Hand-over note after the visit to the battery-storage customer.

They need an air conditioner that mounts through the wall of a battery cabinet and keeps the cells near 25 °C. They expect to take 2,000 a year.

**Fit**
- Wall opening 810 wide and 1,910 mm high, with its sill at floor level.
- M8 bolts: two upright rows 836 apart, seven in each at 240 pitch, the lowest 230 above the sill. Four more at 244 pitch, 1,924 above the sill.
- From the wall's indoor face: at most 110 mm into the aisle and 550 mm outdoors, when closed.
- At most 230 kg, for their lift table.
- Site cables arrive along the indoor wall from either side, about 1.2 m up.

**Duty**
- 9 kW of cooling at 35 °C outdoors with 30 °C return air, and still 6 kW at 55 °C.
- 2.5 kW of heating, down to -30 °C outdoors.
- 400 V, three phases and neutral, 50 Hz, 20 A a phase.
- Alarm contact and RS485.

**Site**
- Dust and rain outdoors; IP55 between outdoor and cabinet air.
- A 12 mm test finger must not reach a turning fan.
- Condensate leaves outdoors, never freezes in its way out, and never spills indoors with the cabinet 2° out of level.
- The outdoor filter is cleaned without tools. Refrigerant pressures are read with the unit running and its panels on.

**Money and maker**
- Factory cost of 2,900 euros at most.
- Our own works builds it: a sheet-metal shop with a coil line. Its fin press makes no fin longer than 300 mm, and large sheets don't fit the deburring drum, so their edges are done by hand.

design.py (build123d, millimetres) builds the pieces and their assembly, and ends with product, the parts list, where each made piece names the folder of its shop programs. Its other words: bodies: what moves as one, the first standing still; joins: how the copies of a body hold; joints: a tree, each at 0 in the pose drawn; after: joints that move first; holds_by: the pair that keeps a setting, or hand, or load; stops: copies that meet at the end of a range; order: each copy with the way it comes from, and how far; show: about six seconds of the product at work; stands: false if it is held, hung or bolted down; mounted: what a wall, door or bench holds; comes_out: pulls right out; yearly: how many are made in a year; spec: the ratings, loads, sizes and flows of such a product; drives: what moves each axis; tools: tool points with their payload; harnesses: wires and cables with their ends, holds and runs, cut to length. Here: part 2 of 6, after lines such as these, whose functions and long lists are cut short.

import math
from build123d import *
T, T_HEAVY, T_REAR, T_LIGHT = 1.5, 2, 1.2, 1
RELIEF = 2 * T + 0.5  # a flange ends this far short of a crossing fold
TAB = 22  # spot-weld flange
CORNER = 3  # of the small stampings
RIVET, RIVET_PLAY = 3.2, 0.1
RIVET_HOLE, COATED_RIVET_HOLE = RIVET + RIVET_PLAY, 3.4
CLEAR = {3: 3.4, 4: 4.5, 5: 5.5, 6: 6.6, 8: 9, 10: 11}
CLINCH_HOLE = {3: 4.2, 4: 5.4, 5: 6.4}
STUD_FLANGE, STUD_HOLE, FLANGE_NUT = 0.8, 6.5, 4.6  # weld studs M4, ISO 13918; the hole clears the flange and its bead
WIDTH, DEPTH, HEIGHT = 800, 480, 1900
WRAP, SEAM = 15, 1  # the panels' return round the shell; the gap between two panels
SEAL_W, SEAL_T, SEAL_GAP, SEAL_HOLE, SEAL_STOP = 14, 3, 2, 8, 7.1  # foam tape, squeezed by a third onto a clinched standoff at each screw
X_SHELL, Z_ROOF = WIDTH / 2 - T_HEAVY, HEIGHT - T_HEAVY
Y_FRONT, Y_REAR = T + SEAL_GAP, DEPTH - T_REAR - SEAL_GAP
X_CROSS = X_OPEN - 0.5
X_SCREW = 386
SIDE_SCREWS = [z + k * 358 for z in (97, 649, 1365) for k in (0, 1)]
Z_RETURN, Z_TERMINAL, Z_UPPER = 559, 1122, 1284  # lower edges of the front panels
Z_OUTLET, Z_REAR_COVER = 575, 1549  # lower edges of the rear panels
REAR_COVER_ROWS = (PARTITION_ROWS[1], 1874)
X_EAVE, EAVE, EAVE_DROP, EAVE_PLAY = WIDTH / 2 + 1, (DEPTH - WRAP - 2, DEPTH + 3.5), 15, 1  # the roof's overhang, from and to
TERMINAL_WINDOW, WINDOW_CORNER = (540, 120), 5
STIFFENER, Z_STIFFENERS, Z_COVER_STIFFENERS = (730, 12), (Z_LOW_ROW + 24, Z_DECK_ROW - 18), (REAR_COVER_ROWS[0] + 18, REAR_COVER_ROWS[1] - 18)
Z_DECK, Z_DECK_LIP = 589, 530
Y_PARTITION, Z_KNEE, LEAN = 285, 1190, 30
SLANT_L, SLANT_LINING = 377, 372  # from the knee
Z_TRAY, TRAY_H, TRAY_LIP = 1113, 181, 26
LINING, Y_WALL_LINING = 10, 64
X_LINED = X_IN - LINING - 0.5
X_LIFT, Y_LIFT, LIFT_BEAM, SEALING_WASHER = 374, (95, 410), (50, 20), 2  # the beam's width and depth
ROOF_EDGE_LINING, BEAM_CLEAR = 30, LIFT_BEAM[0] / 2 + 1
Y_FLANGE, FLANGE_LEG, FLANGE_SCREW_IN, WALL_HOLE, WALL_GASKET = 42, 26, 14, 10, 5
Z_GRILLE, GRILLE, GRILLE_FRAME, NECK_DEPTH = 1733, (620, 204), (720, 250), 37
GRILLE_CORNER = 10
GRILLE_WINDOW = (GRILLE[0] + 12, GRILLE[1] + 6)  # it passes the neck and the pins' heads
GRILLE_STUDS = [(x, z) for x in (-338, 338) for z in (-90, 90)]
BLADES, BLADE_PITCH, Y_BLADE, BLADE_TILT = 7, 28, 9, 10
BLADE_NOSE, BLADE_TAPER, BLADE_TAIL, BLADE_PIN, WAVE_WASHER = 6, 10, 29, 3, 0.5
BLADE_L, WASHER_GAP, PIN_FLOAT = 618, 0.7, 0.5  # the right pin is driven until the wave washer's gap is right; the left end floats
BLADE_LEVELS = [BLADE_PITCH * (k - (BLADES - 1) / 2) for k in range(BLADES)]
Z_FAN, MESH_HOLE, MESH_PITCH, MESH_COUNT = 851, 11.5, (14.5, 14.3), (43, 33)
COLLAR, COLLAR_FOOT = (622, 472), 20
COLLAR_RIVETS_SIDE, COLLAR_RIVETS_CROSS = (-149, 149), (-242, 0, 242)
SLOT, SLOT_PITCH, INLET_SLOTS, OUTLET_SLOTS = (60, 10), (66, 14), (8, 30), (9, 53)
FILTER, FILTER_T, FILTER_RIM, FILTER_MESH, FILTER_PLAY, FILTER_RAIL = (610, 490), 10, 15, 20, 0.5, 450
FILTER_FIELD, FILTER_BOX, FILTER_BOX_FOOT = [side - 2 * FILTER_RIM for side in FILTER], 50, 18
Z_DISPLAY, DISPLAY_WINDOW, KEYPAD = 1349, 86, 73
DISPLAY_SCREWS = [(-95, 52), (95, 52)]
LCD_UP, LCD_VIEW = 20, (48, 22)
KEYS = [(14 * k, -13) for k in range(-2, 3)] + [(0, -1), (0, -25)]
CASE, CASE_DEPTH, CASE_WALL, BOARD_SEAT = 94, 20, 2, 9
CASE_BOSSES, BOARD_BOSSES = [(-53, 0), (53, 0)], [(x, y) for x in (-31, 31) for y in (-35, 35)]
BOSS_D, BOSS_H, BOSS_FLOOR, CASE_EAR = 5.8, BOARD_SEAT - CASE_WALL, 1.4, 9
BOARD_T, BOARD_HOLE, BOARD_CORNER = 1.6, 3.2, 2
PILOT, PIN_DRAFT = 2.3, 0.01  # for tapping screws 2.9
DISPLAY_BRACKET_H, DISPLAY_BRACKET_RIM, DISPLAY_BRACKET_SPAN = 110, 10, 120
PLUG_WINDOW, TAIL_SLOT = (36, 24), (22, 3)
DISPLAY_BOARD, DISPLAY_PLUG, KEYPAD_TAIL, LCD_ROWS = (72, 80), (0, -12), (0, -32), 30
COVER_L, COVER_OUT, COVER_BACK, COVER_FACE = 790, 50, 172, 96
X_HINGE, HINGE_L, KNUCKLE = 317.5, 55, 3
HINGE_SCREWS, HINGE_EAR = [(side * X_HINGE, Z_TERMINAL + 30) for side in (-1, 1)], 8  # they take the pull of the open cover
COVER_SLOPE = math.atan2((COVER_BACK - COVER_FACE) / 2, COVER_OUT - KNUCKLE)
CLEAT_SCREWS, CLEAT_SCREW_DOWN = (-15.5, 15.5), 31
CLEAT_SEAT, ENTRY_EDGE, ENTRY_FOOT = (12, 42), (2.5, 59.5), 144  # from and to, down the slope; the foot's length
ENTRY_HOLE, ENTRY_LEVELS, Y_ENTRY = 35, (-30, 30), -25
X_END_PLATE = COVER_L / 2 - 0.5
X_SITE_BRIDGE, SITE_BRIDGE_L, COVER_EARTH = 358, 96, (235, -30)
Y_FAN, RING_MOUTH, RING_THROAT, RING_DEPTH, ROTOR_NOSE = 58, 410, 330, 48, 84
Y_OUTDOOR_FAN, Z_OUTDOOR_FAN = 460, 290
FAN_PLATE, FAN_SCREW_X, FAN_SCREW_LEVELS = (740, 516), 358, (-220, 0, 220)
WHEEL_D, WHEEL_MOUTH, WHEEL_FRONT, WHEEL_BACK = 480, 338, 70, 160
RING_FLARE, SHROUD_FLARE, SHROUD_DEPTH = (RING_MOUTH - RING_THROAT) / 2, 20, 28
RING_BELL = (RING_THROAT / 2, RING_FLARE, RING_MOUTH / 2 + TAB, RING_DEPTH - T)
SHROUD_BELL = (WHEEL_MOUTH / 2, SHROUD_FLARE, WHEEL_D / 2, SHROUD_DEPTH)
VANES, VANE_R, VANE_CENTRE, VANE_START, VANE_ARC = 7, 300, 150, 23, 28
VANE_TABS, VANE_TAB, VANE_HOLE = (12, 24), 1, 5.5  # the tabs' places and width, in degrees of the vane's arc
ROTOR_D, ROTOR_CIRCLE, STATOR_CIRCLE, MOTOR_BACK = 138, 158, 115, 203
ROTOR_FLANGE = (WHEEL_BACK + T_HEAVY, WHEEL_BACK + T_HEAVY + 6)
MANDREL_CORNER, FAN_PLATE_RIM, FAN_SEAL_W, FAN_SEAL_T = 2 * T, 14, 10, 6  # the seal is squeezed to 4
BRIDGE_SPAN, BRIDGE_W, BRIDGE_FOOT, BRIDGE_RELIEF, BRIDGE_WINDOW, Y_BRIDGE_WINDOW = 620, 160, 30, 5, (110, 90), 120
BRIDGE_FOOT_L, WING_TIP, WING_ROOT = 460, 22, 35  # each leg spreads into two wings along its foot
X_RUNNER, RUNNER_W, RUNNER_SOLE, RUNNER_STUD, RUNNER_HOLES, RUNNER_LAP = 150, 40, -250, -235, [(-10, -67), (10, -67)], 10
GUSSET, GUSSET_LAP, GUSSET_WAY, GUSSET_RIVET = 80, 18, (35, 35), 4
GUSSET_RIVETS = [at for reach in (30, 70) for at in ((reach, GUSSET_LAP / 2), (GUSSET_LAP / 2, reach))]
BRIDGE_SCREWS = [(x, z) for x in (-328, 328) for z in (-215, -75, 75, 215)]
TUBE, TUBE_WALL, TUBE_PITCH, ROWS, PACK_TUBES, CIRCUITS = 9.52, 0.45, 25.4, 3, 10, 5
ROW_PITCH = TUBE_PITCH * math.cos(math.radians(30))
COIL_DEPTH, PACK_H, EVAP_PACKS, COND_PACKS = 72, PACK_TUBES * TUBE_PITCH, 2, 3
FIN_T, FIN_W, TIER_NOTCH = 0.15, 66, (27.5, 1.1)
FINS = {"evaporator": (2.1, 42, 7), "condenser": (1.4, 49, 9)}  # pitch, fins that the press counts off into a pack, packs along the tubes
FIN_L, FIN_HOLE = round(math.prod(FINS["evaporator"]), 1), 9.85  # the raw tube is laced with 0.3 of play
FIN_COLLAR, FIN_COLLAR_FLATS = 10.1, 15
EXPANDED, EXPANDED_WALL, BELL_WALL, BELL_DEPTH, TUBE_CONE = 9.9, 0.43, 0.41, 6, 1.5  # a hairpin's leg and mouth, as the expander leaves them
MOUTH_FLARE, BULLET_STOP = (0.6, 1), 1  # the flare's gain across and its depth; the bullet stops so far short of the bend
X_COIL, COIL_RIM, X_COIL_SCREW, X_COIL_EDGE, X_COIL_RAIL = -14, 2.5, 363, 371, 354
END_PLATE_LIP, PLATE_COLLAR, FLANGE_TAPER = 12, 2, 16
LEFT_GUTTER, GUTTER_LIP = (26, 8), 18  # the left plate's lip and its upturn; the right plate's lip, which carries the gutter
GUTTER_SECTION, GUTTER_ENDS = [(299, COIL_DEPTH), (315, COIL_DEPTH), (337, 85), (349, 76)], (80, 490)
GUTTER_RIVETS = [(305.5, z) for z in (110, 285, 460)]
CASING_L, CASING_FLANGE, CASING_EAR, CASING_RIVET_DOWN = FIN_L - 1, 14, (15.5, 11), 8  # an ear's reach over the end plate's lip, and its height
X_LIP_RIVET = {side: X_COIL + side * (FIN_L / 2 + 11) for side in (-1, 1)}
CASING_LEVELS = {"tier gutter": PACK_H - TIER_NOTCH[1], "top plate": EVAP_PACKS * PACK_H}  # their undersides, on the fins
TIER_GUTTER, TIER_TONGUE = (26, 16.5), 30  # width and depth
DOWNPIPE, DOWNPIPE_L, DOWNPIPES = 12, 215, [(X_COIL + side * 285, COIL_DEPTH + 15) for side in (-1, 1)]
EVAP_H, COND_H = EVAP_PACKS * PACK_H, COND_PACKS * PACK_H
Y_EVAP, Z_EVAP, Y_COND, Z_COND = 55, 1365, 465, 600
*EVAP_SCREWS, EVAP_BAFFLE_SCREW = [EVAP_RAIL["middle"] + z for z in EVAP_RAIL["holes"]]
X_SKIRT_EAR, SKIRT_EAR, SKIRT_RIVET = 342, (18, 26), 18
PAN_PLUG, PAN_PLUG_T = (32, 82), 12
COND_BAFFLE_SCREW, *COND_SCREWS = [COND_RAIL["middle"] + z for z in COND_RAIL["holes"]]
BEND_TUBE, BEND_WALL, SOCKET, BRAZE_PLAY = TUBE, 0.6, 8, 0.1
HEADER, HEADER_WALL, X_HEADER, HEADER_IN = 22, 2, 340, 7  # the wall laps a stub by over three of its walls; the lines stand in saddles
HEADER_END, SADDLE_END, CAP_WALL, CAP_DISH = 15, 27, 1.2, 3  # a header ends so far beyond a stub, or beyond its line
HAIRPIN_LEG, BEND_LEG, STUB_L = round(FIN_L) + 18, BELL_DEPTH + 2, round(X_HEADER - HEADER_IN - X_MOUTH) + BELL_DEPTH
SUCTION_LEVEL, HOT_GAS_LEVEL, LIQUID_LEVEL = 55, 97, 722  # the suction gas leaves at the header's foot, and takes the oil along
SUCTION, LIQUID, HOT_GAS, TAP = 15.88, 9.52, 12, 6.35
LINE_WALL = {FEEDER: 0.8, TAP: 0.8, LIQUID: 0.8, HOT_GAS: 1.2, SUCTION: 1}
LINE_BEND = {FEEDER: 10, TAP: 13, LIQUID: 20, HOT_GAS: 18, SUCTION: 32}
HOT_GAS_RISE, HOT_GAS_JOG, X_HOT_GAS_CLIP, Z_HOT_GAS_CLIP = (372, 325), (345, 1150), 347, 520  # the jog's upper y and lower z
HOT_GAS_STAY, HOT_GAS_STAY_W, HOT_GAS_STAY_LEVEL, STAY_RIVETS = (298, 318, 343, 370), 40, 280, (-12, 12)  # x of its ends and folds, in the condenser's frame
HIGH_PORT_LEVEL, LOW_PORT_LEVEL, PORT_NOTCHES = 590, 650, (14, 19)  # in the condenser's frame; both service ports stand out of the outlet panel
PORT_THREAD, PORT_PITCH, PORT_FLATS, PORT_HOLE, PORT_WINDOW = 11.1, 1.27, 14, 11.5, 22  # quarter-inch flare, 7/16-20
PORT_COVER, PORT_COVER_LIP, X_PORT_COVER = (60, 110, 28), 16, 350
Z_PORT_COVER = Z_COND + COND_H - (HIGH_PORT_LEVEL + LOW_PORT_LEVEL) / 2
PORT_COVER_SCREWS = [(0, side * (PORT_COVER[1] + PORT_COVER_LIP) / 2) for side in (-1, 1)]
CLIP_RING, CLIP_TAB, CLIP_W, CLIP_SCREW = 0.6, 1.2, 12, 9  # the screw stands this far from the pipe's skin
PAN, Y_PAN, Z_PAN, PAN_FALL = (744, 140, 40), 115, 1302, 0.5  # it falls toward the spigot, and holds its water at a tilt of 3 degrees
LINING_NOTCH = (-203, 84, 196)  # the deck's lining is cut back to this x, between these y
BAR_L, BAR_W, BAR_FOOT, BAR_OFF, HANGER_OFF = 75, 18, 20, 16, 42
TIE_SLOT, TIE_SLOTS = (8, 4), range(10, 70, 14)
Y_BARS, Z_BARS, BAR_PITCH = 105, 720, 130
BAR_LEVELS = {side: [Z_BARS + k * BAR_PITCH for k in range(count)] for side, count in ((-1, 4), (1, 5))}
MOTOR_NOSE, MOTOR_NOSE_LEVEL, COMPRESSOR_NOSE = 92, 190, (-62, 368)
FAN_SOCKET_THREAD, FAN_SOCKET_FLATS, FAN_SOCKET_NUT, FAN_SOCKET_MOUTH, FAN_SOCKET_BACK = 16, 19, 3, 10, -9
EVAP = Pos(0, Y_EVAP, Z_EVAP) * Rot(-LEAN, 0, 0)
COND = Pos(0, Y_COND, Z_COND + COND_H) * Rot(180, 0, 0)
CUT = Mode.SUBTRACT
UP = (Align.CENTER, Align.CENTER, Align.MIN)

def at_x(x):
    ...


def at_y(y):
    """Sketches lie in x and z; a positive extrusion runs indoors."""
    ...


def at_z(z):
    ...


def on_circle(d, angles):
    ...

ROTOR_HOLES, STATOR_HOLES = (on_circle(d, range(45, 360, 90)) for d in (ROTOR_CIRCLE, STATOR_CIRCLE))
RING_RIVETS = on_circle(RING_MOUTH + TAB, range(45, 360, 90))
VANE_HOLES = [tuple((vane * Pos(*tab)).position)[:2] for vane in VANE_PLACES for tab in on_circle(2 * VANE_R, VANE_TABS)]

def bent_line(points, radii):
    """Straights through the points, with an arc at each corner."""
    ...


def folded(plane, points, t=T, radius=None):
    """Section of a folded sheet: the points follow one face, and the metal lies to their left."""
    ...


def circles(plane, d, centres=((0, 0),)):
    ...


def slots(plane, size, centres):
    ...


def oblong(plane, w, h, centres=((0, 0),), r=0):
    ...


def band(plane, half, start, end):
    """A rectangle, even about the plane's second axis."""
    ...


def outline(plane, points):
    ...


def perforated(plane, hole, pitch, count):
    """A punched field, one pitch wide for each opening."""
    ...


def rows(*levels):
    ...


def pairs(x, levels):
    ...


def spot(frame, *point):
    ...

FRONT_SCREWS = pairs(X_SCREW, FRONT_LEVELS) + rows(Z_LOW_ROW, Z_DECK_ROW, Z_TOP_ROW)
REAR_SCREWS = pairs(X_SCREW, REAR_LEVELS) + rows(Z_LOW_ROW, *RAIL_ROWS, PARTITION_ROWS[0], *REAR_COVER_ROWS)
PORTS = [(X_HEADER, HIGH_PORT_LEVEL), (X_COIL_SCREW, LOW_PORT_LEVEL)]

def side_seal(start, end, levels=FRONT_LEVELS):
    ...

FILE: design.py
def make_rear_side_seal():
    return side_seal(HEIGHT / 2, REAR_COVER_ROWS[0] - SEAL_W / 2, SIDE_SCREWS)


def make_rear_cover_seal():
    """One closed frame, with a screw in each corner."""
    low, high = REAR_COVER_ROWS
    with BuildPart() as seal:
        extrude(band(at_y(0), X_SCREW + SEAL_W / 2, low - SEAL_W / 2, high + SEAL_W / 2), SEAL_T)
        extrude(band(at_y(0), X_SCREW - SEAL_W / 2, low + SEAL_W / 2, high - SEAL_W / 2), SEAL_T, mode=CUT)
        extrude(circles(at_y(0), SEAL_HOLE, REAR_SCREWS), SEAL_T, mode=CUT)
    return seal.part


def make_cross_seal():
    with BuildPart() as seal:
        extrude(oblong(at_y(0), 2 * X_SCREW - SEAL_W, SEAL_W), SEAL_T)
        extrude(circles(at_y(0), SEAL_HOLE, rows(0)), SEAL_T, mode=CUT)
    return seal.part


def roof_pad(start, end):
    with BuildPart() as lining:
        extrude(band(at_z(0), X_LINED, start, end), -LINING)
    return lining.part


def make_roof_lining():
    return roof_pad(Y_LIFT[0] + BEAM_CLEAR, Y_LIFT[1] - BEAM_CLEAR)


def make_roof_edge_lining():
    return roof_pad(BEAM_CLEAR, BEAM_CLEAR + ROOF_EDGE_LINING)


def make_deck_lining():
    with BuildPart() as lining:
        extrude(band(at_z(0), BRIDGE_SPAN / 2, Y_FAN + 4, Y_PARTITION - LINING), LINING)
        extrude(band(at_z(0).shift_origin((-BRIDGE_SPAN / 2, 0, 0)), BRIDGE_SPAN / 2 + LINING_NOTCH[0], *LINING_NOTCH[1:]), LINING, mode=CUT)
    return lining.part


def lining_pad(half, start, end):
    with BuildPart() as lining:
        extrude(band(at_y(0), half, start, end), LINING)
    return lining.part


def make_partition_lining():
    return lining_pad(X_LINED, Z_DECK + 3, Z_KNEE - 1)


def make_slant_lining():
    return lining_pad(X_LINED, 1, SLANT_LINING)


def panel_lining(ribs):
    """From rib to rib, over the stiffeners' feet."""
    return lining_pad(X_CROSS - 2, ribs[0] + RELIEF, ribs[1] - RELIEF)


def make_rear_lining():
    return panel_lining(Z_COVER_STIFFENERS)


def make_lower_panel_lining():
    """With -10 C in the outdoor fan's bay and 23 C in the room, the panel's face stays at 14 C; the dew point at 45 % is 10.4 C."""
    return panel_lining(Z_STIFFENERS)


def wall_lining(side):
    """Beside the indoor fan, from the deck up to the side lining. Cable bars and pipe stays stand in its windows."""
    wall, slope = Y_PARTITION - LINING, math.tan(math.radians(LEAN))
    stays = [spot(stay, 0, -TAB / 2, 0) for stay in PLACES["Pipe stay"].get(SIDES[side], [])]
    feet = [(Y_BARS - BAR_FOOT / 2, z) for z in BAR_LEVELS[side]] + [(foot.Y, foot.Z) for foot in stays if foot.Z > Z_DECK]
    with BuildPart() as lining:
        extrude(outline(at_x(0), [(Y_WALL_LINING, Z_DECK), (wall, Z_DECK), (wall, Z_KNEE), (wall + (Z_PAN - Z_KNEE) * slope, Z_PAN), (Y_WALL_LINING, Z_PAN)]),
                LINING / 2, both=True)
        extrude(oblong(at_x(0), TAB + RELIEF, BAR_W + 1, feet), LINING / 2, both=True, mode=CUT)
    return lining.part


def make_left_wall_lining():
    return wall_lining(-1)


def make_right_wall_lining():
    return wall_lining(1)


def make_pan_plug():
    """Two layers shut the gap between each end of the drain pan and the side wall, from the terminal tray up to the evaporator rail."""
    with BuildPart() as plug:
        Box(PAN_PLUG_T, *PAN_PLUG, align=(Align.CENTER, Align.MAX, Align.MIN))
    return plug.part


def make_side_lining():
    """Upstream of the evaporator rail."""
    low, top, rear, slope = Z_PAN, Z_ROOF - TAB - 2, Y_REAR - LINING, math.tan(math.radians(LEAN))
    rail, wall = Y_EVAP + TAB + 8, Y_PARTITION - LINING
    with BuildPart() as lining:
        extrude(outline(at_x(0), [(Y_WALL_LINING, low), (wall + (low - Z_KNEE) * slope, low), (rear, Z_KNEE + (rear - wall) / slope), (rear, top),
                                  (rail + (top - Z_EVAP) * slope, top), (Y_WALL_LINING, Z_EVAP + (Y_WALL_LINING - rail) / slope)]), LINING / 2, both=True)
    return lining.part


def make_plenum_lining():
    """Downstream of the evaporator rail."""
    low, top, slope, rail = Z_TRAY + TRAY_H + PAN_PLUG[1], Z_ROOF - TAB - 2, math.tan(math.radians(LEAN)), Y_EVAP - 2
    with BuildPart() as lining:
        extrude(outline(at_x(0), [(Y_FLANGE, low), *[(rail + (z - Z_EVAP) * slope, z) for z in (low, top)], (Y_FLANGE, top)]), LINING / 2, both=True)
    return lining.part


# ======== Panels

def panel_blank(low, high, screws, t=T):
    """A panel that wraps round the shell; the topmost one indoors also wraps over the roof."""
    with BuildPart() as panel:
        end = HEIGHT - RELIEF if high == HEIGHT else high - SEAM
        extrude(folded(at_z(low), [(-WIDTH / 2, WRAP), (-WIDTH / 2, 0), (WIDTH / 2, 0), (WIDTH / 2, WRAP)], t), end - low)
        if high == HEIGHT:
            extrude(folded(at_x(0), [(WRAP, HEIGHT), (0, HEIGHT), (0, HEIGHT - WRAP)], t), WIDTH / 2 - RELIEF, both=True)
        extrude(circles(at_y(t), CLEAR[4], [(x, z) for x, z in screws if low < z < high]), t, mode=CUT)
    return panel.part


def make_lower_panel():
    return panel_blank(0, Z_RETURN, FRONT_SCREWS)


COLLAR_RIVETS = pairs((COLLAR[0] + COLLAR_FOOT) / 2, [Z_FAN + z for z in COLLAR_RIVETS_SIDE])
COLLAR_RIVETS += [(x, Z_FAN + z) for z, x in pairs((COLLAR[1] + COLLAR_FOOT) / 2, COLLAR_RIVETS_CROSS)]


def punched_panel(blank, level, hole, pitch, count, t=T):
    field = at_y(t).shift_origin((0, t, level))
    with BuildPart() as panel:
        add(blank)
        extrude(oblong(field, pitch[0] * count[0], pitch[1] * count[1]), t, mode=CUT)
        extrude(perforated(field, hole, pitch, count), t, field.z_dir)
    return panel.part


def make_return_panel():
    with BuildPart() as panel:
        add(panel_blank(Z_RETURN, Z_TERMINAL, FRONT_SCREWS))
        extrude(circles(at_y(T), RIVET_HOLE, COLLAR_RIVETS), T, mode=CUT)
    return punched_panel(panel.part, Z_FAN, (MESH_HOLE, MESH_HOLE), MESH_PITCH, MESH_COUNT)


def make_terminal_panel():
    with BuildPart() as panel:
        add(panel_blank(Z_TERMINAL, Z_UPPER, FRONT_SCREWS + HINGE_SCREWS))
        extrude(oblong(at_y(T), *TERMINAL_WINDOW, [(0, Z_TRAY + TRAY_H / 2)], r=WINDOW_CORNER), T, mode=CUT)
    return panel.part


def make_upper_panel():
    with BuildPart() as panel:
        add(panel_blank(Z_UPPER, HEIGHT, FRONT_SCREWS))
        extrude(oblong(at_y(T), *GRILLE_WINDOW, [(0, Z_GRILLE)]), T, mode=CUT)
        extrude(circles(at_y(T), STUD_HOLE, [(x, Z_GRILLE + z) for x, z in GRILLE_STUDS]), T, mode=CUT)
        extrude(oblong(at_y(T), DISPLAY_WINDOW, DISPLAY_WINDOW, [(0, Z_DISPLAY)], r=5), T, mode=CUT)
        extrude(circles(at_y(T), CLEAR[4], [(x, Z_DISPLAY + z) for x, z in DISPLAY_SCREWS]), T, mode=CUT)
    return panel.part


def make_inlet_panel():
    return punched_panel(panel_blank(0, Z_OUTLET, REAR_SCREWS, T_REAR), Z_OUTDOOR_FAN, SLOT, SLOT_PITCH, INLET_SLOTS, T_REAR)


def make_outlet_panel():
    ports = [spot(COND, x, 0, level) for x, level in PORTS]
    with BuildPart() as panel:
        add(panel_blank(Z_OUTLET, Z_REAR_COVER, REAR_SCREWS, T_REAR))
        extrude(circles(at_y(T_REAR), PORT_WINDOW, [(-port.X, port.Z) for port in ports]), T_REAR, mode=CUT)
        extrude(circles(at_y(T_REAR), CLINCH_HOLE[4], [(-X_PORT_COVER, Z_PORT_COVER + z) for _, z in PORT_COVER_SCREWS]), T_REAR, mode=CUT)
    return punched_panel(panel.part, Z_COND + COND_H / 2, SLOT, SLOT_PITCH, OUTLET_SLOTS, T_REAR)


def make_port_cover():
    """Only this comes off for gauging and charging: the unit runs with all its panels on."""
    with BuildPart() as cover:
        add(open_box(*PORT_COVER, T_LIGHT, PORT_COVER_LIP))
        extrude(circles(at_z(PORT_COVER[2]), CLEAR[4], PORT_COVER_SCREWS), -T_LIGHT, mode=CUT)
    return cover.part


def make_rear_cover():
    """Its top edge is tucked up behind the roof's drip edge."""
    return panel_blank(Z_REAR_COVER, Z_ROOF - T - EAVE_PLAY, REAR_SCREWS, T_REAR)


def make_panel_stiffener():
    """Spot welded along each flat edge of a panel that parts the two airs, so that the seal stays squeezed between the screws."""
    length, rib = STIFFENER
    with BuildPart() as angle:
        extrude(folded(at_x(0), [(0, TAB), (0, 0), (rib, 0)]), length / 2, both=True)
    return angle.part


def make_filter_box():
    """Spot welded outside the inlet slots, which stay before the fan as its guard. It spreads the draught over the whole filter, at 3.5 m/s."""
    with BuildPart() as box:
        add(open_box(*FILTER_FIELD, FILTER_BOX, T_LIGHT, FILTER_RIM + FILTER_PLAY + TAB))
        extrude(oblong(at_z(0), *[side - 2 * FILTER_BOX_FOOT for side in FILTER_FIELD], r=WINDOW_CORNER), T_LIGHT, mode=CUT)
    return box.part


def make_filter_rail():
    """Three of them, spot welded on the filter box, make a pocket from which the filter is lifted by hand."""
    depth = FILTER_T + FILTER_PLAY
    with BuildPart() as rail:
        extrude(folded(at_z(0), [(-FILTER_RIM, depth), (0, depth), (0, 0), (TAB, 0)]), FILTER_RAIL / 2, both=True)
    return rail.part


def make_air_filter():
    field = [side - 2 * FILTER_RIM for side in FILTER]
    with BuildPart() as air_filter:
        extrude(oblong(at_y(FILTER_T), *FILTER), FILTER_T)
        fillet(air_filter.edges().filter_by(Plane.XZ), T)
        extrude(oblong(at_y(FILTER_T), *field), FILTER_T, mode=CUT)
        mesh = perforated(at_y(FILTER_T / 2), [FILTER_MESH - T] * 2, [FILTER_MESH] * 2, [side // FILTER_MESH for side in field])
        extrude(mesh, T_LIGHT, (0, 1, 0))
    return air_filter.part


def collar_strip(length, rivets):
    """One wall of the short duct from the mesh to the fan plate."""
    with BuildPart() as strip:
        extrude(folded(at_z(0), [(0, Y_FAN - T - 2), (0, 0), (COLLAR_FOOT, 0)], T_LIGHT), length / 2, both=True)
        extrude(circles(at_y(T_LIGHT), RIVET_HOLE, [(COLLAR_FOOT / 2, z) for z in rivets]), T_LIGHT, mode=CUT)
    return strip.part


def make_collar_upright():
    return collar_strip(COLLAR[1], COLLAR_RIVETS_SIDE)


def make_collar_rail():
    return collar_strip(COLLAR[0] + 2 * T_LIGHT, COLLAR_RIVETS_CROSS)


# ======== Supply grille

def make_grille_frame():
    with BuildPart() as frame:
        extrude(oblong(at_y(0), *GRILLE_FRAME, r=GRILLE_CORNER), T_HEAVY)
        extrude(oblong(at_y(0), *GRILLE), T_HEAVY, mode=CUT)
    return frame.part


def make_grille_neck():
    """One cheek and one rail; two make the neck."""
    x, z = GRILLE[0] / 2, GRILLE[1] / 2
    with BuildPart() as neck:
        extrude(folded(at_y(0), [(-x, -z), (-x, z), (x + T, z)]), -NECK_DEPTH)
        extrude(circles(at_x(-x), BLADE_PIN + 0.3, [(Y_BLADE, level) for level in BLADE_LEVELS]), -T, mode=CUT)
    return neck.part


def make_blade():
    nose, thin = BLADE_NOSE / 2, T / 2
    with BuildPart() as blade:
        with BuildSketch(Plane.YZ):
            Circle(nose)
            Polygon(*on_circle(BLADE_NOSE, (75, -75)), (BLADE_TAPER, -thin), (BLADE_TAPER, thin), align=None)
            with Locations((BLADE_TAIL / 2, 0)):
                SlotOverall(BLADE_TAIL, 2 * thin)
            Circle(BLADE_PIN / 2, mode=CUT)
        extrude(amount=BLADE_L / 2, both=True)
    return blade.part


# ======== Display

def case_outside():
    with BuildPart() as block:
        extrude(oblong(at_z(0), CASE, CASE, r=5), -CASE_DEPTH, taper=-1)
        fillet(block.edges().group_by(Axis.Z)[-1], CASE_WALL)
        extrude(oblong(at_z(-CASE_DEPTH), 2 * CASE_BOSSES[1][0] + CASE_EAR, CASE_EAR, r=3), CASE_WALL, taper=1)
        fillet(block.edges(Select.NEW).filter_by_position(Axis.Z, 0.5 - CASE_DEPTH, 0), CASE_WALL / 4)
        extrude(circles(at_z(CASE_WALL - CASE_DEPTH), BOSS_D, CASE_BOSSES), BOSS_H - CASE_WALL, taper=1)
        fillet(block.edges().filter_by(GeomType.CIRCLE).filter_by(lambda edge: abs(edge.radius - BOSS_D / 2) < 0.01), CASE_WALL / 4)
    return block.part


def make_display_case():
    floor = at_z(-CASE_WALL)
    with BuildPart() as case:
        add(case_outside())
        extrude(oblong(floor, CASE - 2 * CASE_WALL, CASE - 2 * CASE_WALL, r=3), -CASE_DEPTH, taper=-1, mode=CUT)
        extrude(circles(floor, BOSS_D, BOARD_BOSSES), -BOSS_H, taper=1)
        fillet(case.faces().filter_by(Plane.XY).sort_by(Axis.Z)[-2].edges(), CASE_WALL / 4)
        for centres, mouth, depth in ((BOARD_BOSSES, BOARD_SEAT, BOARD_SEAT - BOSS_FLOOR), (CASE_BOSSES, CASE_DEPTH, BOSS_H)):
            with Locations(*[(x, y, -mouth) for x, y in centres]):
                Cone(PILOT / 2, PILOT / 2 - depth * PIN_DRAFT, depth, align=UP, mode=CUT)
            fillet(case.edges(Select.LAST).group_by(Axis.Z)[-1], CASE_WALL / 4)
        extrude(oblong(floor, *LCD_VIEW, [(0, LCD_UP)], r=1), CASE_WALL, mode=CUT)
        extrude(oblong(floor, *TAIL_SLOT, [KEYPAD_TAIL], r=1), CASE_WALL, mode=CUT)
    return case.part


def make_keypad():
    with BuildPart() as keypad:
        extrude(oblong(at_z(0), KEYPAD, KEYPAD, r=2), 0.8)
        extrude(oblong(at_z(0), *LCD_VIEW, [(0, LCD_UP)], r=1), 0.8, mode=CUT)
        extrude(oblong(at_z(0), 9, 7, KEYS, r=2.5), 1.4)
    return keypad.part


def bare_board(size, holes):
    with BuildPart() as board:
        extrude(oblong(at_z(0), *size, r=BOARD_CORNER), BOARD_T)
        extrude(circles(at_z(0), BOARD_HOLE, holes), BOARD_T, mode=CUT)
    return board.part


def make_display_board():
    return bare_board(DISPLAY_BOARD, BOARD_BOSSES)


def make_lcd():
    with BuildPart() as lcd:
        extrude(oblong(at_z(4), 50.8, 30.5), 2.8)
        extrude(oblong(at_z(0), 48.8, 0.5, [(0, -LCD_ROWS / 2), (0, LCD_ROWS / 2)]), 4)  # two rows of pins
    return lcd.part


def make_display_bracket():
    foot, leg, back = DISPLAY_SCREWS[1][0] + DISPLAY_BRACKET_RIM, DISPLAY_BRACKET_SPAN / 2, -CASE_DEPTH
    hat = [(foot, 0), (leg, 0), (leg, back), (-leg, back), (-leg, 0), (-foot, 0)]
    with BuildPart() as bracket:
        extrude(folded(at_y(DISPLAY_SCREWS[1][1] + DISPLAY_BRACKET_RIM), hat), DISPLAY_BRACKET_H)
        extrude(circles(at_z(0), CLINCH_HOLE[4], DISPLAY_SCREWS), -T, mode=CUT)
        extrude(circles(at_z(back), CLEAR[3], CASE_BOSSES), -T, mode=CUT)
        extrude(oblong(at_z(back), *PLUG_WINDOW, [DISPLAY_PLUG], r=WINDOW_CORNER), -T, mode=CUT)
    return bracket.part


# ======== Cable cover

SLOPE_DOWN = Vector(0, -math.cos(COVER_SLOPE), -math.sin(COVER_SLOPE))
SLOPE_OUT = Vector(0, -math.sin(COVER_SLOPE), math.cos(COVER_SLOPE))


def on_slope(down, under=0):
    """y and z of a point so far down the cover's top slope, and so far under its face."""
    p = Vector(0, -KNUCKLE, COVER_BACK / 2) + SLOPE_DOWN * down - SLOPE_OUT * under
    return p.Y, p.Z


SCREW_FACE = Plane((0, *on_slope(CLEAT_SCREW_DOWN)), x_dir=(1, 0, 0), z_dir=SLOPE_OUT)
COVER_SCREWS = [side * X_HINGE + x for side in (-1, 1) for x in CLEAT_SCREWS]


def make_cable_cover():
    pin = (-KNUCKLE, -COVER_BACK / 2)
    with BuildPart() as cover:
        extrude(folded(at_x(0), [on_slope(-2), (-COVER_OUT, COVER_FACE / 2), (-COVER_OUT, -COVER_FACE / 2), pin]), COVER_L / 2, both=True)
        extrude(circles(SCREW_FACE, CLEAR[4], [(x, 0) for x in COVER_SCREWS]), -T, mode=CUT)
        with Locations((-X_HINGE, *pin), (X_HINGE, *pin)):  # notches for the knuckles
            Box(HINGE_L + 2, 2 * KNUCKLE + 1, 2 * KNUCKLE, rotation=(-math.degrees(COVER_SLOPE), 0, 0), mode=CUT)
    return cover.part


def make_cover_cleat():
    y, z = on_slope(CLEAT_SEAT[0], T)
    root = z + y / math.tan(COVER_SLOPE)
    with BuildPart() as cleat:
        extrude(folded(at_x(0), [(0, root - TAB), (0, root), (y, z), on_slope(CLEAT_SEAT[1], T)]), HINGE_L / 2, both=True)
        extrude(circles(SCREW_FACE.offset(-T), CLINCH_HOLE[4], [(x, 0) for x in CLEAT_SCREWS]), -T, mode=CUT)
    return cleat.part


def make_entry_plate():
    (y0, z0), (y1, z1) = (on_slope(down, T + 0.5) for down in ENTRY_EDGE)
    with BuildPart() as plate:
        extrude(folded(at_z(0), [(0, -8), (0, 0), (-TAB, 0)]), ENTRY_FOOT / 2, both=True)
        extrude(outline(at_x(-T), [(y0, -z0), (y0, z0), (y1, z1), (y1, -z1)]), T)
        extrude(circles(at_x(-T), ENTRY_HOLE, [(Y_ENTRY, z) for z in ENTRY_LEVELS]), T, mode=CUT)
        extrude(circles(at_y(0), CLEAR[4], [(X_SCREW - X_END_PLATE, z) for z in ENTRY_LEVELS]), T, mode=CUT)
    return plate.part


def make_site_cable_bridge():
    """Behind each entry plate. The site's cables are tied to it, and it takes their pull of 100 N."""
    half, top = SITE_BRIDGE_L / 2, BAR_OFF - T_HEAVY
    leg = [(half, top), (half, 0), (half + BAR_FOOT, 0)]
    with BuildPart() as bridge:
        extrude(folded(at_x(0), [(-y, z) for y, z in leg[::-1]] + leg, T_HEAVY), BAR_W / 2, both=True)
        slots = [(0, level + side * TIE_SLOTS.step / 2) for side, level in pairs(1, ENTRY_LEVELS)]
        extrude(oblong(at_z(BAR_OFF), *TIE_SLOT, slots, r=1), -T_HEAVY, mode=CUT)
    return bridge.part


def hinge_leaf(knuckles):
    pitch = HINGE_L / 5
    with BuildPart() as leaf:
        extrude(band(at_y(KNUCKLE), HINGE_L / 2, KNUCKLE + 0.3, 20), T)
        for k in knuckles:
            extrude(circles(at_x(k * pitch), 2 * KNUCKLE - 0.2), pitch / 2 - 0.05, both=True)
            extrude(oblong(at_x(k * pitch), T, KNUCKLE, [(KNUCKLE - T / 2, KNUCKLE / 2 + 0.5)]), pitch / 2 - 0.05, both=True)
    return leaf.part


def make_hinge_fixed_leaf():
    with BuildPart() as leaf:
        add(hinge_leaf((-2, 0, 2)))
        extrude(circles(at_x(0), 3), HINGE_L / 2, both=True)
    return leaf.part


def make_hinge_moving_leaf():
    with BuildPart() as leaf:
        add(hinge_leaf((-1, 1)))
        extrude(circles(at_x(0), 3.1), HINGE_L / 2, both=True, mode=CUT)
    return leaf.part


# ======== Fan module, the same indoors and outdoors

def make_fan_plate():
    x, z = FAN_PLATE[0] / 2, FAN_PLATE[1] / 2
    with BuildPart() as plate:
        extrude(folded(at_x(0), [(-FAN_PLATE_RIM, -z), (T, -z), (T, z), (-FAN_PLATE_RIM, z)]), x - RELIEF, both=True)
        extrude(folded(at_z(0), [(x, -FAN_PLATE_RIM), (x, T), (-x, T), (-x, -FAN_PLATE_RIM)]), z - RELIEF, both=True)
        extrude(circles(at_y(T), RING_MOUTH + 2), T, mode=CUT)
        extrude(circles(at_y(T), RIVET_HOLE, RING_RIVETS), T, mode=CUT)
        extrude(circles(at_y(T), CLEAR[5], BRIDGE_SCREWS), T, mode=CUT)
        extrude(slots(at_y(T), 5, pairs(FAN_SCREW_X, FAN_SCREW_LEVELS)), T, mode=CUT)
    return plate.part


def make_fan_seal():
    """On each long rim of a fan plate; it keeps the blown air from coming back round the plate."""
    with BuildPart() as seal:
        extrude(oblong(at_z(0), FAN_PLATE[0], FAN_SEAL_W), FAN_SEAL_T)
    return seal.part


def bell(throat, flare, rim, depth):
    """Section of a bell mouth, by the radii of its air side. It is spun as a cup, and the lip on z = 0 is what the cut-out bottom leaves of the corner."""
    wall, corner = depth - flare, MANDREL_CORNER + T
    nose = (throat + T, math.sqrt(corner ** 2 - MANDREL_CORNER ** 2))
    with BuildSketch(Plane.XZ) as section:
        with BuildLine():
            Line((throat, 0), (throat, wall))
            RadiusArc((throat, wall), (throat + flare, depth), flare)
            Polyline((throat + flare, depth), (rim, depth), (rim, depth - T), (throat + flare, depth - T))
            RadiusArc((throat + flare, depth - T), (throat + T, wall), T - flare)
            Line((throat + T, wall), nose)
            RadiusArc(nose, (throat, 0), corner)
        make_face()
    return section.sketch


def make_inlet_ring():
    with BuildPart() as ring:
        revolve(bell(*RING_BELL))
        extrude(circles(at_z(RING_DEPTH - T), COATED_RIVET_HOLE, RING_RIVETS), -T, mode=CUT)
    return ring.part


def knee(side, rim):
    """A gusset's place on the motor bridge: left (-1) or right (1), on the lower (-1) or upper (1) rim."""
    corner = (side * (BRIDGE_SPAN / 2 - T_HEAVY), MOTOR_BACK - T_HEAVY, rim * (BRIDGE_W / 2 + BRIDGE_RELIEF))
    return Plane(corner, x_dir=(-side, 0, 0) if side == rim else FRONT, z_dir=(0, 0, rim)).location


def make_motor_bridge():
    """Back and legs are channels with gussets at the knees, and the long feet take the motor's overhang straight to the posts' outer screws.
    On its posts and walls the module sways at about 32 Hz and nods at 37; unbalance drives it at 17.5 Hz indoors and at 22.5 Hz at most outdoors."""
    x, z, back = BRIDGE_SPAN / 2, BRIDGE_W / 2 + BRIDGE_RELIEF, MOTOR_BACK + T_HEAVY
    wing = [(WING_TIP, -BRIDGE_FOOT_L / 2), (WING_ROOT, -BRIDGE_W / 2)]
    runner_holes = [(runner + off, rim * level) for runner, rim in pairs(X_RUNNER, (-1, 1)) for off, level in RUNNER_HOLES]

    def channel(plane, web, side=1):
        return folded(plane, [(side * (web - TAB), -z), (side * web, -z), (side * web, z), (side * (web - TAB), z)][::side], T_HEAVY)

    with BuildPart() as bridge:
        extrude(folded(at_z(0), [(-x - BRIDGE_FOOT, T), (-x, T), (-x, MOTOR_BACK), (x, MOTOR_BACK), (x, T), (x + BRIDGE_FOOT, T)], T_HEAVY), BRIDGE_W / 2, both=True)
        extrude(channel(at_x(0), back), x - BRIDGE_RELIEF, both=True)
        for side in (-1, 1):
            extrude(channel(at_y(MOTOR_BACK - TAB), x + T_HEAVY, side), MOTOR_BACK - TAB - WING_ROOT - BRIDGE_RELIEF)
            extrude(folded(at_z(0), [(side * x, WING_TIP), (side * x, T), (side * (x + BRIDGE_FOOT), T)][::side], T_HEAVY), BRIDGE_FOOT_L / 2, both=True)
            extrude(outline(at_x(side * x), wing + [(y, -level) for y, level in wing[::-1]]), T_HEAVY, (side, 0, 0))
        extrude(oblong(at_x(0), *BRIDGE_WINDOW, [(Y_BRIDGE_WINDOW, 0)], r=WINDOW_CORNER), x + T_HEAVY, both=True, mode=CUT)  # air passes the legs
        extrude(circles(at_y(back), GUSSET_RIVET + RIVET_PLAY, runner_holes), T_HEAVY, mode=CUT)  # along both rims: the outdoor module lies upside down
        extrude(circles(at_y(back), CLEAR[6], STATOR_HOLES), T_HEAVY, mode=CUT)
        extrude(circles(at_y(T), CLINCH_HOLE[5], BRIDGE_SCREWS), -T_HEAVY, mode=CUT)
        for side, rim in pairs(1, (-1, 1)):
            extrude(circles(Plane(knee(side, rim)), GUSSET_RIVET + RIVET_PLAY, GUSSET_RIVETS), -T_HEAVY, mode=CUT)
    return bridge.part

def make_bridge_gusset():
    """Riveted across a knee of the motor bridge; one of the motor's leads ends at a connector in its large hole."""
    with BuildPart() as gusset:
        extrude(outline(at_z(0), [(0, 0), (GUSSET, 0), (GUSSET, GUSSET_LAP), (GUSSET_LAP, GUSSET), (0, GUSSET)]), T)
        fillet(gusset.edges().filter_by(Axis.Z), CORNER)
        extrude(circles(at_z(0), CLEAR[GUSSET_RIVET], GUSSET_RIVETS), T, mode=CUT)  # play for the scatter of the bridge's bends
        extrude(circles(at_z(0), FAN_SOCKET_THREAD + 0.2, [GUSSET_WAY]), T, mode=CUT)
    return gusset.part


def make_fan_runner():
    """A module stands and slides on two of them, with its wheel clear of the floor."""
    back = MOTOR_BACK + T_HEAVY + T
    with BuildPart() as runner:
        extrude(folded(at_x(0), [(T, RUNNER_STUD + RUNNER_LAP), (T, RUNNER_SOLE), (back, RUNNER_SOLE), (back, RUNNER_HOLES[0][1] + RUNNER_LAP)]), RUNNER_W / 2, both=True)
        extrude(circles(at_y(T), STUD_HOLE, [(0, RUNNER_STUD)]), -T, mode=CUT)
        extrude(circles(at_y(back), CLEAR[GUSSET_RIVET], RUNNER_HOLES), T, mode=CUT)
    return runner.part


def make_wheel_disc():
    with BuildPart() as disc:
        extrude(circles(at_z(0), WHEEL_D), T_HEAVY)
        extrude(circles(at_z(0), ROTOR_D + 0.2), T_HEAVY, mode=CUT)
        extrude(circles(at_z(0), CLEAR[5], ROTOR_HOLES), T_HEAVY, mode=CUT)
        extrude(circles(at_z(0), VANE_HOLE, VANE_HOLES), T_HEAVY, mode=CUT)
    return disc.part


def make_wheel_shroud():
    """Its mouth laps 6 over the inlet ring."""
    with BuildPart() as shroud:
        revolve(bell(*SHROUD_BELL))
        extrude(circles(at_z(SHROUD_DEPTH), VANE_HOLE, VANE_HOLES), -T, mode=CUT)
    return shroud.part


def make_wheel_vane():
    """Its tabs stand in holes of disc and shroud, which centres the one on the other; they are plug welded, with short stitches between."""
    width = WHEEL_BACK - WHEEL_FRONT
    with BuildPart() as vane:
        revolve(oblong(Plane.XZ, T, width, [(VANE_R, 0)]), revolution_arc=VANE_ARC)
        for angle in VANE_TABS:
            revolve(oblong(Plane.XZ.rotated((0, 0, angle - VANE_TAB / 2)), T, width + 2 * T, [(VANE_R, 0)]), revolution_arc=VANE_TAB)
    return vane.part


def make_fan_rotor():
    with BuildPart() as rotor:
        extrude(circles(at_z(ROTOR_NOSE), ROTOR_D), ROTOR_FLANGE[0] - ROTOR_NOSE)
        fillet(rotor.edges().sort_by(Axis.Z)[0], 16)
        extrude(circles(at_z(ROTOR_NOSE), 30), -2)  # shaft boss
        extrude(circles(at_z(ROTOR_FLANGE[0]), ROTOR_CIRCLE + 18), ROTOR_FLANGE[1] - ROTOR_FLANGE[0])
        extrude(circles(at_z(ROTOR_FLANGE[0]), 5, ROTOR_HOLES), ROTOR_FLANGE[1] - ROTOR_FLANGE[0], mode=CUT)
        extrude(circles(at_z(ROTOR_FLANGE[1]), 40.1), -60.1, mode=CUT)
    return rotor.part


def make_fan_stator():
    face = ROTOR_FLANGE[1] + 2
    with BuildPart() as stator:
        extrude(circles(at_z(face), 150), MOTOR_BACK - face)
        extrude(circles(at_z(face), 40), -62)  # bearing tube with two 6202 ball bearings
        extrude(circles(at_x(0), 18, [(0, MOTOR_NOSE_LEVEL)]), MOTOR_NOSE, both=True)  # glands: supply at the left, control at the right
        extrude(circles(at_z(MOTOR_BACK), 6, STATOR_HOLES), -14, mode=CUT)
    return stator.part


# ======== Coils

def tube_at(row, k):
    """y and z of a tube in the coil's frame."""
    return COIL_DEPTH / 2 + (row - 1) * ROW_PITCH, TUBE_PITCH * (k + 0.25 + 0.5 * (row % 2))


def tube_holes(packs):
    return [tube_at(row, k) for row in range(ROWS) for k in range(packs * PACK_TUBES)]


def hairpin_pairs(packs):
    return [(tube_at(row, k), tube_at(row, k + 1)) for k in range(0, packs * PACK_TUBES, 2) for row in range(ROWS)]


def circuits(packs):
    """Inlets, outlets and return bends: each circuit winds through the three rows against the air."""
    high = packs * PACK_TUBES // CIRCUITS
    inlets, outlets, bends = [], [], []
    for first in range(0, packs * PACK_TUBES, high):
        last = first + high - 1
        inlets.append(tube_at(0, first))
        outlets.append(tube_at(2, last))
        bends += [(tube_at(row, k), tube_at(row, k + 1)) for row in range(ROWS) for k in range(first + 1, last, 2)]
        bends += [(tube_at(0, last), tube_at(1, last)), (tube_at(1, first), tube_at(2, first))]
    return inlets, outlets, bends


EVAP_IN, EVAP_OUT, EVAP_BENDS = circuits(EVAP_PACKS)
COND_IN, COND_OUT, COND_BENDS = circuits(COND_PACKS)
FIN_HOLES = tube_holes(1)


def fin_corners(coil):
    """The evaporator's fins are notched at the top of the entering face, where the tier gutter's tongue lies."""
    leaving, entering, (reach, drop) = (COIL_DEPTH - FIN_W) / 2, (COIL_DEPTH + FIN_W) / 2, TIER_NOTCH
    notch = [(entering, PACK_H - drop), (entering - reach, PACK_H - drop), (entering - reach, PACK_H)]
    return [(leaving, 0), (entering, 0), *(notch if coil == "evaporator" else [(entering, PACK_H)]), (leaving, PACK_H)]


def fin_pack(coil):
    """Fins through all three rows. Each has a drawn collar on every tube, which reaches the next fin and so sheathes the whole tube.
    A fin as high as the coil is too long for the press, so the packs stand in tiers"""
    pitch, count, _ = FINS[coil]
    with BuildPart() as fin:
        extrude(outline(at_z(0), fin_corners(coil)), FIN_T, ABOVE)
    with BuildPart() as pack:
        with Locations(*[(0, 0, k * pitch) for k in range(count)]):
            add(fin.part, clean=False)
        with BuildSketch():
            with Locations(*FIN_HOLES):
                RegularPolygon(FIN_COLLAR / 2, FIN_COLLAR_FLATS, major_radius=False)
        extrude(amount=count * pitch, clean=False)
        extrude(circles(at_z(0), FIN_HOLE, FIN_HOLES), count * pitch, mode=CUT, clean=False)
    return pack.part


def make_fin_pack():
    return fin_pack("evaporator")


def make_condenser_fin_pack():
    return fin_pack("condenser")


def coil_end_plate(packs, side, screws, lip=END_PLATE_LIP, upturn=0):
    """Each tube is expanded into an extruded collar, and meets no cut edge."""
    x = X_COIL + side * FIN_L / 2
    edge = [(x + side * lip, COIL_DEPTH - upturn)] if upturn else []
    section = [*edge, (x + side * lip, COIL_DEPTH), (x, COIL_DEPTH), (x, 0), (side * X_COIL_EDGE, 0)]
    with BuildPart() as plate:
        extrude(folded(at_z(-COIL_RIM), section[::side]), packs * PACK_H + 2 * COIL_RIM)
        extrude(circles(at_x(x), FIN_HOLE + T, tube_holes(packs)), side * (T + PLATE_COLLAR))
        extrude(circles(at_x(x), FIN_HOLE, tube_holes(packs)), side * (T + PLATE_COLLAR), mode=CUT)
        extrude(slots(at_y(T), 4, [(side * X_COIL_SCREW, z) for z in screws]), T, mode=CUT)
    return plate.part


def evaporator_plate(side, *lip):
    """The flange tapers at its foot, so that what it sweats drips well inside the drain pan."""
    edge = side * X_COIL_EDGE
    with BuildPart() as plate:
        add(coil_end_plate(EVAP_PACKS, side, EVAP_SCREWS, *lip))
        extrude(outline(at_y(T), [(edge, -COIL_RIM), (edge, FLANGE_TAPER - COIL_RIM), (edge - side * FLANGE_TAPER, -COIL_RIM)]), T, FRONT, mode=CUT)
        extrude(circles(at_y(T), RIVET_HOLE, [(side * X_SKIRT_EAR, SKIRT_RIVET)]), T, mode=CUT)
        extrude(circles(at_y(COIL_DEPTH), RIVET_HOLE, [(X_LIP_RIVET[side], z - CASING_RIVET_DOWN) for z in CASING_LEVELS.values()]), T, mode=CUT)
    return plate.part


def make_evaporator_left_plate():
    """Its lip is a gutter under the hairpins' bends, and ends in the drain pan."""
    return evaporator_plate(-1, *LEFT_GUTTER)


def make_evaporator_right_plate():
    with BuildPart() as plate:
        add(evaporator_plate(1, GUTTER_LIP))
        extrude(circles(at_y(COIL_DEPTH), RIVET_HOLE, GUTTER_RIVETS), T, mode=CUT)
    return plate.part


def make_header_gutter():
    """It leads what drips from return bends, feeders, distributor and header down to the drain pan."""
    (low, high), (reach, height) = GUTTER_ENDS, CASING_EAR
    with BuildPart() as gutter:
        extrude(folded(at_z(low), GUTTER_SECTION, T_LIGHT), high - low)
        extrude(circles(at_y(COIL_DEPTH), RIVET_HOLE, GUTTER_RIVETS), -T_LIGHT, mode=CUT)
        ear = [(X_COIL, CASING_LEVELS["tier gutter"] - CASING_RIVET_DOWN)]
        extrude(oblong(at_y(COIL_DEPTH), FIN_L + 2 * reach + 1, height + 2, ear, r=0.5), -T_LIGHT, mode=CUT)  # the end plate's lip covers this notch
    return gutter.part


def casing_strip(level, start):
    """A strip that lies on the ends of the evaporator's fins. Its flange at the entering face has an ear on each end plate's lip."""
    (reach, height), rivets = CASING_EAR, level - CASING_RIVET_DOWN
    with BuildPart() as strip:
        extrude(folded(at_x(X_COIL), [*start, (COIL_DEPTH, level), (COIL_DEPTH, rivets - height / 2)], T_LIGHT), CASING_L / 2, both=True)
        extrude(oblong(at_y(COIL_DEPTH), FIN_L + 2 * reach, height, [(X_COIL, rivets)]), -T_LIGHT)
        extrude(slots(at_y(COIL_DEPTH), RIVET, [(x, rivets) for x in X_LIP_RIVET.values()]), -T_LIGHT, mode=CUT)
    return strip.part


def make_evaporator_top_plate():
    """It shuts the top of the fins, and laps the baffle."""
    level = CASING_LEVELS["top plate"]
    return casing_strip(level, [(T, level + CASING_FLANGE), (T, level)])


def make_tier_gutter():
    """Its tongue takes the upper tier's condensate out at the joint, and two downpipes lead it into the drain pan.
    Its corners and their reliefs are TIG welded tight; without the beads."""
    level, (width, depth) = CASING_LEVELS["tier gutter"], TIER_GUTTER
    with BuildPart() as gutter:
        add(casing_strip(level, [(COIL_DEPTH - TIER_TONGUE, level)]))
        add(Pos(X_COIL, COIL_DEPTH + width / 2, level - depth) * open_box(CASING_L, width, depth - CASING_RIVET_DOWN + CASING_EAR[1] / 2, T_LIGHT))
        extrude(circles(at_z(level - depth), DOWNPIPE - 2 * T_LIGHT, DOWNPIPES), T_LIGHT, mode=CUT)
    return gutter.part


def make_downpipe():
    return straight_tube(DOWNPIPE, T_LIGHT, DOWNPIPE_L)


def make_condenser_left_plate():
    return coil_end_plate(COND_PACKS, -1, COND_SCREWS)


def make_condenser_right_plate():
    """Its flange is notched for both service ports, and its lip carries the hot gas stay."""
    with BuildPart() as plate:
        add(coil_end_plate(COND_PACKS, 1, COND_SCREWS, GUTTER_LIP))
        for (x, level), width in zip(PORTS, PORT_NOTCHES):
            extrude(oblong(at_y(T), 2 * (X_COIL_EDGE - x) + width, width, [(X_COIL_EDGE, level)]), T, mode=CUT)
        extrude(circles(at_y(COIL_DEPTH), GUSSET_RIVET + RIVET_PLAY, [(X_LIP_RIVET[1], HOT_GAS_STAY_LEVEL + z) for z in STAY_RIVETS]), T, mode=CUT)
    return plate.part


def make_hot_gas_stay():
    """It holds the hot gas pipe to the condenser, so that the pipe's shaking stays out of the header's joint."""
    x, y = HOT_GAS_RISE
    pad = Y_COND - y - HOT_GAS / 2 - CLIP_RING - T_HEAVY
    with BuildPart() as stay:
        extrude(folded(at_z(0), list(zip(HOT_GAS_STAY, (COIL_DEPTH, COIL_DEPTH, pad, pad))), T_HEAVY), HOT_GAS_STAY_W / 2, both=True)
        extrude(circles(at_y(COIL_DEPTH), CLEAR[GUSSET_RIVET], [(X_LIP_RIVET[1], z) for z in STAY_RIVETS]), -T_HEAVY, mode=CUT)
        extrude(slots(at_y(pad), 4, [(x - HOT_GAS / 2 - CLIP_SCREW, 0)]), -T_HEAVY, mode=CUT)
    return stay.part


def annulus(plane, d, wall, centres=((0, 0),)):
    with BuildSketch(plane) as sketch:
        with Locations(*centres):
            Circle(d / 2)
            Circle(d / 2 - wall, mode=CUT)
    return sketch.sketch


def u_tube(d, wall, leg):
    """Open ends on z = 0, the bend above them."""
    with BuildPart() as tube:
        extrude(annulus(at_z(0), d, wall, pairs(TUBE_PITCH / 2, [0])), leg)
        revolve(annulus(at_z(leg), d, wall, [(TUBE_PITCH / 2, 0)]), Axis((0, 0, leg), (0, -1, 0)), 180)
    return tube.part


def straight_tube(d, wall, length):
    with BuildPart() as tube:
        extrude(annulus(at_z(0), d, wall), length)
    return tube.part


def bent_tube(d, wall, radius, points):
    path = Wire(bent_line(points, [radius] * len(points)))
    with BuildPart() as tube:
        sweep(annulus(Plane(points[0], z_dir=Vector(points[1]) - Vector(points[0])), d, wall), path)
    return tube.part


def copper_line(d, points):
    return bent_tube(d, LINE_WALL[d], LINE_BEND[d], points)


def socket_for(d):
    return round(d + BRAZE_PLAY, 1)


def turned(shape, bore):
    """A round piece from its outside, as radius and height, and a plain bore."""
    with BuildPart() as piece:
        revolve(outline(Plane.XZ, [(bore / 2, shape[0][1]), *shape, (bore / 2, shape[-1][1])]))
    return piece.part


def drilling(d, depth, point=118):
    """What a twist drill takes away, from z = 0 upward."""
    return turned([(d / 2, 0), (d / 2, depth), (0.1, depth + d / 2 / math.tan(math.radians(point / 2)))], 0)


def raw_hairpin():
    """As it is bent, and laced into the fins."""
    return u_tube(TUBE, TUBE_WALL, HAIRPIN_LEG)


def make_hairpin():
    """After lacing, the expander drives a bullet down each leg, which then grips fins and end plates, and bells each mouth for its bend, stub or bush.
    A flare leads these in and takes the braze."""
    (gain, depth), stop = MOUTH_FLARE, HAIRPIN_LEG - BULLET_STOP
    levels = (0, depth, BELL_DEPTH, BELL_DEPTH + TUBE_CONE, stop - TUBE_CONE, stop, HAIRPIN_LEG)
    walls = [BELL_WALL] * 3 + [EXPANDED_WALL] * 2 + [TUBE_WALL] * 2
    bell = socket_for(BEND_TUBE) + 2 * BELL_WALL
    outside = [(d / 2, z) for d, z in zip((bell + gain, bell, bell, EXPANDED, EXPANDED, TUBE, TUBE), levels)]
    inside = [(r - wall, z) for (r, z), wall in zip(outside, walls)]
    with BuildPart() as hairpin:
        for x in (-TUBE_PITCH / 2, TUBE_PITCH / 2):
            revolve(outline(Plane.XZ.shift_origin((x, 0, 0)), outside + inside[::-1]), Axis((x, 0, 0), ABOVE))
        revolve(annulus(at_z(HAIRPIN_LEG), TUBE, TUBE_WALL, [(TUBE_PITCH / 2, 0)]), Axis((0, 0, HAIRPIN_LEG), FRONT), 180)
    return hairpin.part


def make_return_bend():
    return u_tube(BEND_TUBE, BEND_WALL, BEND_LEG)


def make_header_stub():
    return straight_tube(BEND_TUBE, BEND_WALL, STUB_L)


def header_ends(ports, level):
    return min(ports[0][1] - HEADER_END, level - SADDLE_END), ports[-1][1] + HEADER_END


HEADERS = {  # coil, its ports, and the level of the line
    "Suction header": (EVAP, EVAP_OUT, SUCTION_LEVEL),
    "Gas header": (COND, COND_IN, HOT_GAS_LEVEL),
    "Liquid header": (COND, COND_OUT, LIQUID_LEVEL),
}
HEADER_SADDLES = {  # header, the branch's size and level, and its way out
    "Suction tail saddle": ("Suction header", SUCTION, SUCTION_LEVEL, (0, 1, 0)),
    "Gas inlet saddle": ("Gas header", HOT_GAS, HOT_GAS_LEVEL, (0, 1, 0)),
    "Liquid outlet saddle": ("Liquid header", LIQUID, LIQUID_LEVEL, (0, 1, 0)),
    "Port saddle": ("Gas header", TAP, HIGH_PORT_LEVEL, (0, -1, 0)),
}


def branches_of(name):
    return [branch for owner, *branch in HEADER_SADDLES.values() if owner == name]


def header(name):
    _, ports, level = HEADERS[name]
    low, high = header_ends(ports, level)
    with BuildPart() as tube:
        extrude(annulus(at_z(low), HEADER, HEADER_WALL), high - low)
        extrude(circles(at_x(0), socket_for(BEND_TUBE), [(0, z) for _, z in ports]), -HEADER, mode=CUT)
        for line, z, way in branches_of(name):
            extrude(circles(Plane((0, 0, z), z_dir=way), socket_for(line)), HEADER, mode=CUT)
    return tube.part


def make_suction_header():
    return header("Suction header")


def make_gas_header():
    return header("Gas header")
